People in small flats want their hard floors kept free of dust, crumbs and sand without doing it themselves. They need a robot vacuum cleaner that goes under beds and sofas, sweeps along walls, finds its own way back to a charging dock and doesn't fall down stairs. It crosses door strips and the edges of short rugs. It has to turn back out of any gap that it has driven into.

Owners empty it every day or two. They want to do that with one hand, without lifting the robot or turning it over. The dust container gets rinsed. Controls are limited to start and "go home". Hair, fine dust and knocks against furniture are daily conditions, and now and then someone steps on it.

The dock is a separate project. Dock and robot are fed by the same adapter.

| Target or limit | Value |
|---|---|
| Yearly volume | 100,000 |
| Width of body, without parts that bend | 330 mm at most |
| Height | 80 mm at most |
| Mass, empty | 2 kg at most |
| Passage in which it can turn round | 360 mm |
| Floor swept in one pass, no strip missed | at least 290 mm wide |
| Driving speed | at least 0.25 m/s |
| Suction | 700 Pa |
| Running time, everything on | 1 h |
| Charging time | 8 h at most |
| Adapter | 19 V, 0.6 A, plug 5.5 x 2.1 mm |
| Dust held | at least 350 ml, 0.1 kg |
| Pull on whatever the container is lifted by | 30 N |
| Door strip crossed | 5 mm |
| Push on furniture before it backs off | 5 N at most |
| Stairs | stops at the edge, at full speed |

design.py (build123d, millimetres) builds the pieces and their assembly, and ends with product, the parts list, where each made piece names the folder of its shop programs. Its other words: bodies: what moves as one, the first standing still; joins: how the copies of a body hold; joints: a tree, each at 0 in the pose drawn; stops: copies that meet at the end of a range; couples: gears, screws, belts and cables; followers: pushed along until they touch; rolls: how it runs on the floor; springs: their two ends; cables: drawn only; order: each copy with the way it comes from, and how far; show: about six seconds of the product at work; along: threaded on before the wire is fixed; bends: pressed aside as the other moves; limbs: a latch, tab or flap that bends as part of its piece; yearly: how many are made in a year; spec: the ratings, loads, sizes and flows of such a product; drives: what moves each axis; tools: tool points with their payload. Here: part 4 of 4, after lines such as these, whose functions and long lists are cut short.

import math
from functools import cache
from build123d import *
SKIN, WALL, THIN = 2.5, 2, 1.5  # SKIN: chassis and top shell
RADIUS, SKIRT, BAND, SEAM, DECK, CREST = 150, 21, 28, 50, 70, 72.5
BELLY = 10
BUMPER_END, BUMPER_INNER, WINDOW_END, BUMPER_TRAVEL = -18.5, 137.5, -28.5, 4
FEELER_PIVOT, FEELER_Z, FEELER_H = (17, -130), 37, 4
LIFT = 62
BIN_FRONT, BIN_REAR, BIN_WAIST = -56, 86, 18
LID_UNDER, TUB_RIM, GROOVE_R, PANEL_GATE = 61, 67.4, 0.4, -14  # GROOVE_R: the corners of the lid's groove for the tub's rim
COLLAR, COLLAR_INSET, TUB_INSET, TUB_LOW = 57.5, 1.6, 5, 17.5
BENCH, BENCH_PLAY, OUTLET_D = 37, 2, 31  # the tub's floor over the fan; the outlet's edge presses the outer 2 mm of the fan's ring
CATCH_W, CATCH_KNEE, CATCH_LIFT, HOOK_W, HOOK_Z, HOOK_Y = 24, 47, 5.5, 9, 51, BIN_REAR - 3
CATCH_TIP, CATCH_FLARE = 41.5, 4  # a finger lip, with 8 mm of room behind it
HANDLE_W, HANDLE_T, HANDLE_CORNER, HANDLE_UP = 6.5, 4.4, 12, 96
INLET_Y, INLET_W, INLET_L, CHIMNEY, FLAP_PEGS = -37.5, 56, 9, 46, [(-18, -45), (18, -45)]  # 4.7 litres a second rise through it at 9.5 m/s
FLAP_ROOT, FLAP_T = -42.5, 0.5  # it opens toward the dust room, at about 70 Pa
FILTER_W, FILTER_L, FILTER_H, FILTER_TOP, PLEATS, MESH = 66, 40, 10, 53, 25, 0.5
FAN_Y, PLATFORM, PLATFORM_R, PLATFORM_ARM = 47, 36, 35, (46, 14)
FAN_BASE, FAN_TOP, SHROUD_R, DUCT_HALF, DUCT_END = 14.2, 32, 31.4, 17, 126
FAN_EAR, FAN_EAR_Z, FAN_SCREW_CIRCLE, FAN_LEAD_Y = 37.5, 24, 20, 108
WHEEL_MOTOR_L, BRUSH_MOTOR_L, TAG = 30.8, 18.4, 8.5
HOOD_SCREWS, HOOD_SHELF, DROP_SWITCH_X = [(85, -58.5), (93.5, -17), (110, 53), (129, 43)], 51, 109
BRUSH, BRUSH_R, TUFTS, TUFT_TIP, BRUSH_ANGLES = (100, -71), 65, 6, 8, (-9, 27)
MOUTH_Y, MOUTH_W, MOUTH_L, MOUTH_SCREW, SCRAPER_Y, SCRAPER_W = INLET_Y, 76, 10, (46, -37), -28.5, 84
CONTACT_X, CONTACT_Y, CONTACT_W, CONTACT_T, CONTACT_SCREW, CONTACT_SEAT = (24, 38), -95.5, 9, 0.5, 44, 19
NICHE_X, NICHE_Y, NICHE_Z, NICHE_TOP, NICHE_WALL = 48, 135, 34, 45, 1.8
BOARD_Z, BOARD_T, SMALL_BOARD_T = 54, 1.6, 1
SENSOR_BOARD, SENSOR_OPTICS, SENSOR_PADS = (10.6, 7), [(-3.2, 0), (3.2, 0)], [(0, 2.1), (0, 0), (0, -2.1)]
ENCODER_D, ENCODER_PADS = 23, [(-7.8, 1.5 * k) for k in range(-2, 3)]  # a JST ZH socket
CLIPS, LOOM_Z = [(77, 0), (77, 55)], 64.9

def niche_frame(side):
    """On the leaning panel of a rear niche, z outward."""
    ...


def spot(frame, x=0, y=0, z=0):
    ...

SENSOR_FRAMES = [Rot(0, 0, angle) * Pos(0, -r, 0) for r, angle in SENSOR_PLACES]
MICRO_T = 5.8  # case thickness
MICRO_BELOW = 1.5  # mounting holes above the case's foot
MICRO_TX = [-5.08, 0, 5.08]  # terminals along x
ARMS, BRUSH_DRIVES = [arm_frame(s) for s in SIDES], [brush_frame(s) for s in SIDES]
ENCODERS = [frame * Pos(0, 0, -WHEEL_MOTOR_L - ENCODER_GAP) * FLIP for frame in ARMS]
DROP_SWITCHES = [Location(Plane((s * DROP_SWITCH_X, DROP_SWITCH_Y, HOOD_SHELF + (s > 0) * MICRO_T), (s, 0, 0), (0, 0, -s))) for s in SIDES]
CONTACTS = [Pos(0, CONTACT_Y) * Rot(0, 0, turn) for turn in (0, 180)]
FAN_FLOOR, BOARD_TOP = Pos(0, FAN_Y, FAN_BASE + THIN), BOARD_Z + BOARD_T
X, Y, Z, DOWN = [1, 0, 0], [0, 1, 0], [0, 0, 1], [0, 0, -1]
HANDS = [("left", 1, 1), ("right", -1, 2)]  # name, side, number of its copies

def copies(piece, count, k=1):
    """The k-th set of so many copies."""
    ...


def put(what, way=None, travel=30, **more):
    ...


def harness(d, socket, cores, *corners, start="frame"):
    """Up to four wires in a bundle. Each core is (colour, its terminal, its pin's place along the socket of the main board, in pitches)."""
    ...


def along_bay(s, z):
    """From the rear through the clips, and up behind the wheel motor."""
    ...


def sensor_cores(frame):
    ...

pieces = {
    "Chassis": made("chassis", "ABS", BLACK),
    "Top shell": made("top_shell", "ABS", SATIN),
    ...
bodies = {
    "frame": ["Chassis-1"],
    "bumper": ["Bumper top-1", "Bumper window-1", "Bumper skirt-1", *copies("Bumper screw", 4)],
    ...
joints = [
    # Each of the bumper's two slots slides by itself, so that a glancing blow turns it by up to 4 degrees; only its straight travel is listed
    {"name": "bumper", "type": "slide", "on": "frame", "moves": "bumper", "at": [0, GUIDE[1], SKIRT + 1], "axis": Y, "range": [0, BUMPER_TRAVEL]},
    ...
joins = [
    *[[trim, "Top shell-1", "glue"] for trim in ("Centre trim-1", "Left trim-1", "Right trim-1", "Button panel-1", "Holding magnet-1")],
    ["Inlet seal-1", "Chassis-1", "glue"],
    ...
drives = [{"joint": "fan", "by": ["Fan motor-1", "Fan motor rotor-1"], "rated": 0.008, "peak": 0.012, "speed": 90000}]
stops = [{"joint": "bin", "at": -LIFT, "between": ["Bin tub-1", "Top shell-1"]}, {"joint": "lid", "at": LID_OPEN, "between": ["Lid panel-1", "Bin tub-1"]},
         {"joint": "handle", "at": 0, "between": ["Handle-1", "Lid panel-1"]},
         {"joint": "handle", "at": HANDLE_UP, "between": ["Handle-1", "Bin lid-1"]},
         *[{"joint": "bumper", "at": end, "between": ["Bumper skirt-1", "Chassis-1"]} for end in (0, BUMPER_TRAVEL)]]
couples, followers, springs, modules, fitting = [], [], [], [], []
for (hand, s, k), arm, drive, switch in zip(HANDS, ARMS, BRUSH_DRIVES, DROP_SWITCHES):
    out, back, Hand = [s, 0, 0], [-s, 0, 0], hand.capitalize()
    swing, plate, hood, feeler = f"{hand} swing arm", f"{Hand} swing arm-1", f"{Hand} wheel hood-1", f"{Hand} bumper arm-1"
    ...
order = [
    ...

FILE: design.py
    *[put(f"@floor sensor {k}", Z, 55) for k in range(1, 6)],
    put(["Power switch-1", "Power switch rocker-1"], Y, 35), put("Charging socket-1", Y), put("Socket nut-1", [0, -1, 0], 14),

    put("@fan", Z, 60), put(copies("Fan screw", 2), Z, 50),
    *fitting,
    put("@bumper", path=[[0, 0, 2.6], [0, -140, 0]]), put(copies("Guide screw", 2), Z, 60),
    *[put(f"{hand.capitalize()} bumper arm-1", Z, 40, turn={"at": [s * FEELER_PIVOT[0], FEELER_PIVOT[1], FEELER_Z], "axis": [0, 0, s], "angle": 6}) for hand, s, _ in HANDS],
    put(copies("Pivot screw", 2), Z, 45), put(copies("Bumper spring", 2), Z, 35),
    put("@board", Z, 40), put(copies("Board screw", 4), Z), put(copies("Button", 2), Z, 10), put("Inlet seal-1", Z, 45),
    put("@shell", Z, 65), put(copies("Shell screw", 4), DOWN, 55), put(copies("Deck screw", 2), Z, 20),
    put("Battery pack-1", DOWN, 45), put("Battery door-1", DOWN, 15), put(copies("Door screw", 4), DOWN, 20),
    put("@mouth", DOWN, 15), put(copies("Mouth screw", 2), DOWN, 20),
    put(copies("Felt washer", 2), DOWN, 20), *[put(f"@{hand} side brush", DOWN, 20) for hand, _, _ in HANDS], put(copies("Brush screw", 2), DOWN, 20),
    put("@bin", Z, 20),
]

# Supply rails, all through the main board:
#   battery 14.4 V (12 to 16.8), 3 A at most: pack -> spring contacts J1 -> fuse -> rocker (J2), which cuts all drives -> VBAT
#   charge 19 V 0.6 A from an adapter or dock, which are not drawn: rear socket (J3) or dock contacts (J4) -> a diode each -> charger U12 -> fuse -> pack
#     U12 lives on the adapter and needs neither rocker nor controller: it wakes a flat pack with 0.05 A, then holds 0.5 A up to 16.8 V, between 0 and 45 C at the pack's thermistor
#   logic 3.3 V 0.25 A: step-down converter U2 from VBAT; Q5 pulses the infrared lamps, and Q6 cuts light barriers and encoders in standby
# Loads and inputs:
#   wheel motors, 0.1 A running, pulsed to 12 V: H-bridges U3 and U4 (J5, J6), whose limit of 0.27 A spares the gears; the same leads carry their Hall encoders
#   wheel drop switches: two more pins of J5 and J6, to the controller U1
#   brush motors, 0.07 A running, pulsed to 12 V: switches Q1 and Q2 (J7, J8), with shunts by which the controller holds them to 0.14 A and stops a jammed one;
#     the right motor's tags are wired the other way round, so that both brushes sweep inward
#   fan 1.25 A: VBAT to its own driver, with speed command and speed output (J9)
#   floor sensors: the pulsed lamp rail and an analogue input each (J10 to J14), read lit and unlit against daylight and between the passes of the brushes' tufts
#   on the board: four wall sensors, which slow the robot to 0.1 m/s before it touches; four infrared receivers for dock and remote control;
#     light barriers of the bumper, bin Hall sensor, buttons, lamp and buzzer
# Each lead ends in a keyed plug, whose crimps grip its insulation; plugs that are alike have the same pin-out.
# The upright ZH and PicoBlade plugs (1 A) stand 5.7 high at most and leave 5.1 under the shell, where their 0.8 wires
# need 2.8 to turn; the XH (3 A) and PH (2 A) plugs go in level, from behind. The wires are drawn on to the socket's pins
DUCT_ROOF, THIN_WIRE = FAN_TOP - 1.4, 0.8
cables = [
    *harness(1.3, "rocker", [("red", spot(niche_frame(1), x, 0, -16.5), pin) for x, pin in ((5, -0.5), (0, 0.5))],
             (NICHE_X + 2.5, 110, NICHE_Z), (CLIPS[0][0], 110, 28), *along_bay(1, 16), (82, -38, 54)),
    *harness(THIN_WIRE, "charger", [(colour, spot(niche_frame(-1), -4 * pin, 0, -13), pin) for colour, pin in (("red", -0.5), ("black", 0.5))],
             (-NICHE_X, 110, NICHE_Z), (-CLIPS[0][0], 110, 28), *along_bay(-1, 16), (-84, -50, 56), (-86, -60, LOOM_Z)),
    *harness(1, "fan", [(colour, spot(FAN_FLOOR, pin, 12.8, 1.5), pin) for colour, pin in (("red", -1.5), ("black", -0.5), ("blue", 0.5), ("yellow", 1.5))],
             (0, 82, FAN_BASE + 3.2), (3, 97, DUCT_ROOF), (3, FAN_LEAD_Y, DUCT_ROOF), (CLIPS[0][0], FAN_LEAD_Y, DUCT_ROOF), *along_bay(1, 20), (94, -38, 56)),
    *harness(THIN_WIRE, "centre sensor", sensor_cores(SENSOR_FRAMES[0]), spot(SENSOR_FRAMES[0], *SENSOR_PADS[1], 33), (11, -122.6, 38), (11, -122.6, LOOM_Z)),
    *harness(THIN_WIRE, "dock", [("red", spot(CONTACTS[0], 30, 0, BELLY), 0.5)], (30, CONTACT_Y, 30), (22, -117, 30), (-23.5, -118, 30), (-23.5, -122, 46), (-23.5, -122, LOOM_Z)),
    *harness(THIN_WIRE, "dock", [("black", spot(CONTACTS[1], 30, 0, BELLY), -0.5)], (-30, CONTACT_Y, 32), (-25, -122.2, 32), (-25, -122.2, LOOM_Z)),
]
for (hand, s, _), encoder, switch, drive, sensor in zip(HANDS, ENCODERS, DROP_SWITCHES, BRUSH_DRIVES, SENSOR_FRAMES[1:]):
    wheel, pads = f"{hand} wheel", [spot(encoder, *at, SMALL_BOARD_T) for at in ENCODER_PADS]
    terminals = [spot(switch, x, -MICRO_BELOW - 2.5, MICRO_T / 2 + s * 0.6) for x in MICRO_TX[:2]]
    plus, minus = [spot(drive, 0, y, -BRUSH_MOTOR_L - 3.2) for y in (TAG, -TAG)]  # with VBAT on its plus tag a motor turns clockwise, seen from its shaft, and its brush clockwise from above
    for x, cores in ((72, [("red", pads[4], -3 * s), ("black", pads[0], -2 * s)]), (75, [("grey", pads[1], -s), ("yellow", pads[2], 0), ("orange", pads[3], s)])):
        cables += harness(THIN_WIRE, wheel, cores, (s * x, *pads[2][1:]), (s * x, -52, 44), (s * x, -55, LOOM_Z), (s * (x - 3), -65, LOOM_Z), start=f"{hand} swing arm")
    cables += harness(THIN_WIRE, wheel, [("green", terminals[0], 2 * s), ("grey", terminals[1], 3 * s)], (s * (DROP_SWITCH_X - 2.5), terminals[0][1], LOOM_Z), (s * 80, -52, LOOM_Z), (s * 76, -71, LOOM_Z))
    red, black = (plus, minus)[::s]
    cables += harness(THIN_WIRE, f"{hand} brush", [("red", red, -s / 2), ("black", black, s / 2)], (s * 74, -96, 58.5), (s * 69, -89, LOOM_Z))
    cables += harness(THIN_WIRE, f"{hand} sensor", sensor_cores(sensor), spot(sensor, *SENSOR_PADS[1], 38), (s * 106, -59, 38), (s * 106, -59, LOOM_Z))
for (hand, s, _), sensor in zip(HANDS, SENSOR_FRAMES[3:]):  # through the clips, above the other rear leads
    clip = s * CLIPS[0][0]
    cables += harness(THIN_WIRE, f"{hand} rear sensor", sensor_cores(sensor), spot(sensor, *SENSOR_PADS[1], 34), (clip, 72, 22.7), (clip, -10, 22.7), (clip, -20, 54), (s * 81, -50, 60), (s * 82, -64, LOOM_Z))

# The air's way, in the three stretches between the porous mesh with its filter and the porous exhaust pad
AIR_WAYS = [([0, MOUTH_Y, BELLY + 2], [0, FAN_Y + 10, FILTER_TOP + 4]),
            ([5, FAN_Y, BENCH + 2], [0, DUCT_END - 14, FAN_EAR_Z]),
            ([0, DUCT_END + 3, FAN_EAR_Z], [0, RADIUS - 2, NICHE_Z])]

product = {
    "name": "Robot vacuum cleaner",
    "yearly": 100000,
    "pieces": pieces,
    "bodies": bodies,
    "joins": joins,
    "joints": joints,
    "stops": stops,
    "couples": couples,
    "followers": followers,
    "springs": springs,
    "drives": drives,
    "limbs": [
        {"name": "lid catch", "of": "Bin lid-1", "box": [[-CATCH_W / 2 - 0.3, HOOK_Y - 0.2, CATCH_TIP - 1], [CATCH_W / 2 + 0.3, BIN_REAR + CATCH_FLARE + 1, TUB_RIM]], "at": [0, BIN_REAR - 0.65, TUB_RIM + LIFT], "axis": X, "range": [0, CATCH_LIFT]},
        {"name": "inlet flap", "of": "Inlet flap-1", "box": [[-INLET_W, FLAP_ROOT, -1], [INLET_W, INLET_Y + INLET_L, 2]], "at": [0, FLAP_ROOT, CHIMNEY + FLAP_T + LIFT], "axis": X, "range": [0, 45]},
    ],
    "bends": [[f"Brush tuft-{(k - 1) * TUFTS + n + 1}", f"Tyre-{k}"] for k in (1, 2) for n in range(TUFTS)],
    "rolls": {"along": [0, -1, 0], "wheels": [["left wheel", "Tyre-1"], ["right wheel", "Tyre-2"], ["caster roller", "Caster roller-1"]]},
    "tools": [{"on": "Bin tub-1", "at": [0, 0, TUB_LOW + LIFT + THIN], "payload_kg": 0.1}],
    "cables": cables,
    "order": order,
    "show": [
        {"move": {"bin": -LIFT}, "seconds": 1.2},
        {"move": {"handle": HANDLE_UP}, "seconds": 0.6},
        {"move": {"start button": 0.25}, "seconds": 0.2},
        {"move": {"start button": 0, "inlet flap": 40, "fan": 720}, "seconds": 0.2},
        {"move": {"roll": 400, "left brush": 1080, "right brush": 1080, "fan": 7200}, "seconds": 2.2, "steady": True},
        {"move": {"bumper": BUMPER_TRAVEL}, "seconds": 0.3},
        {"move": {"bumper": 0, "roll": 150, "left brush": 1800, "right brush": 1800, "fan": 12000}, "seconds": 1.5, "steady": True},
    ],
    "spec": {"grams": 1700, "volts": 14.4, "watts": 24, "run_hours": 1, "loads": [{"on": "Handle-1", "newtons": 30, "way": Z}],
             "flows": [{"of": "air", "bar": 0.007, "in": start, "out": end, "open": {"bin": -LIFT, "inlet flap": 40}} for start, end in AIR_WAYS]},
}
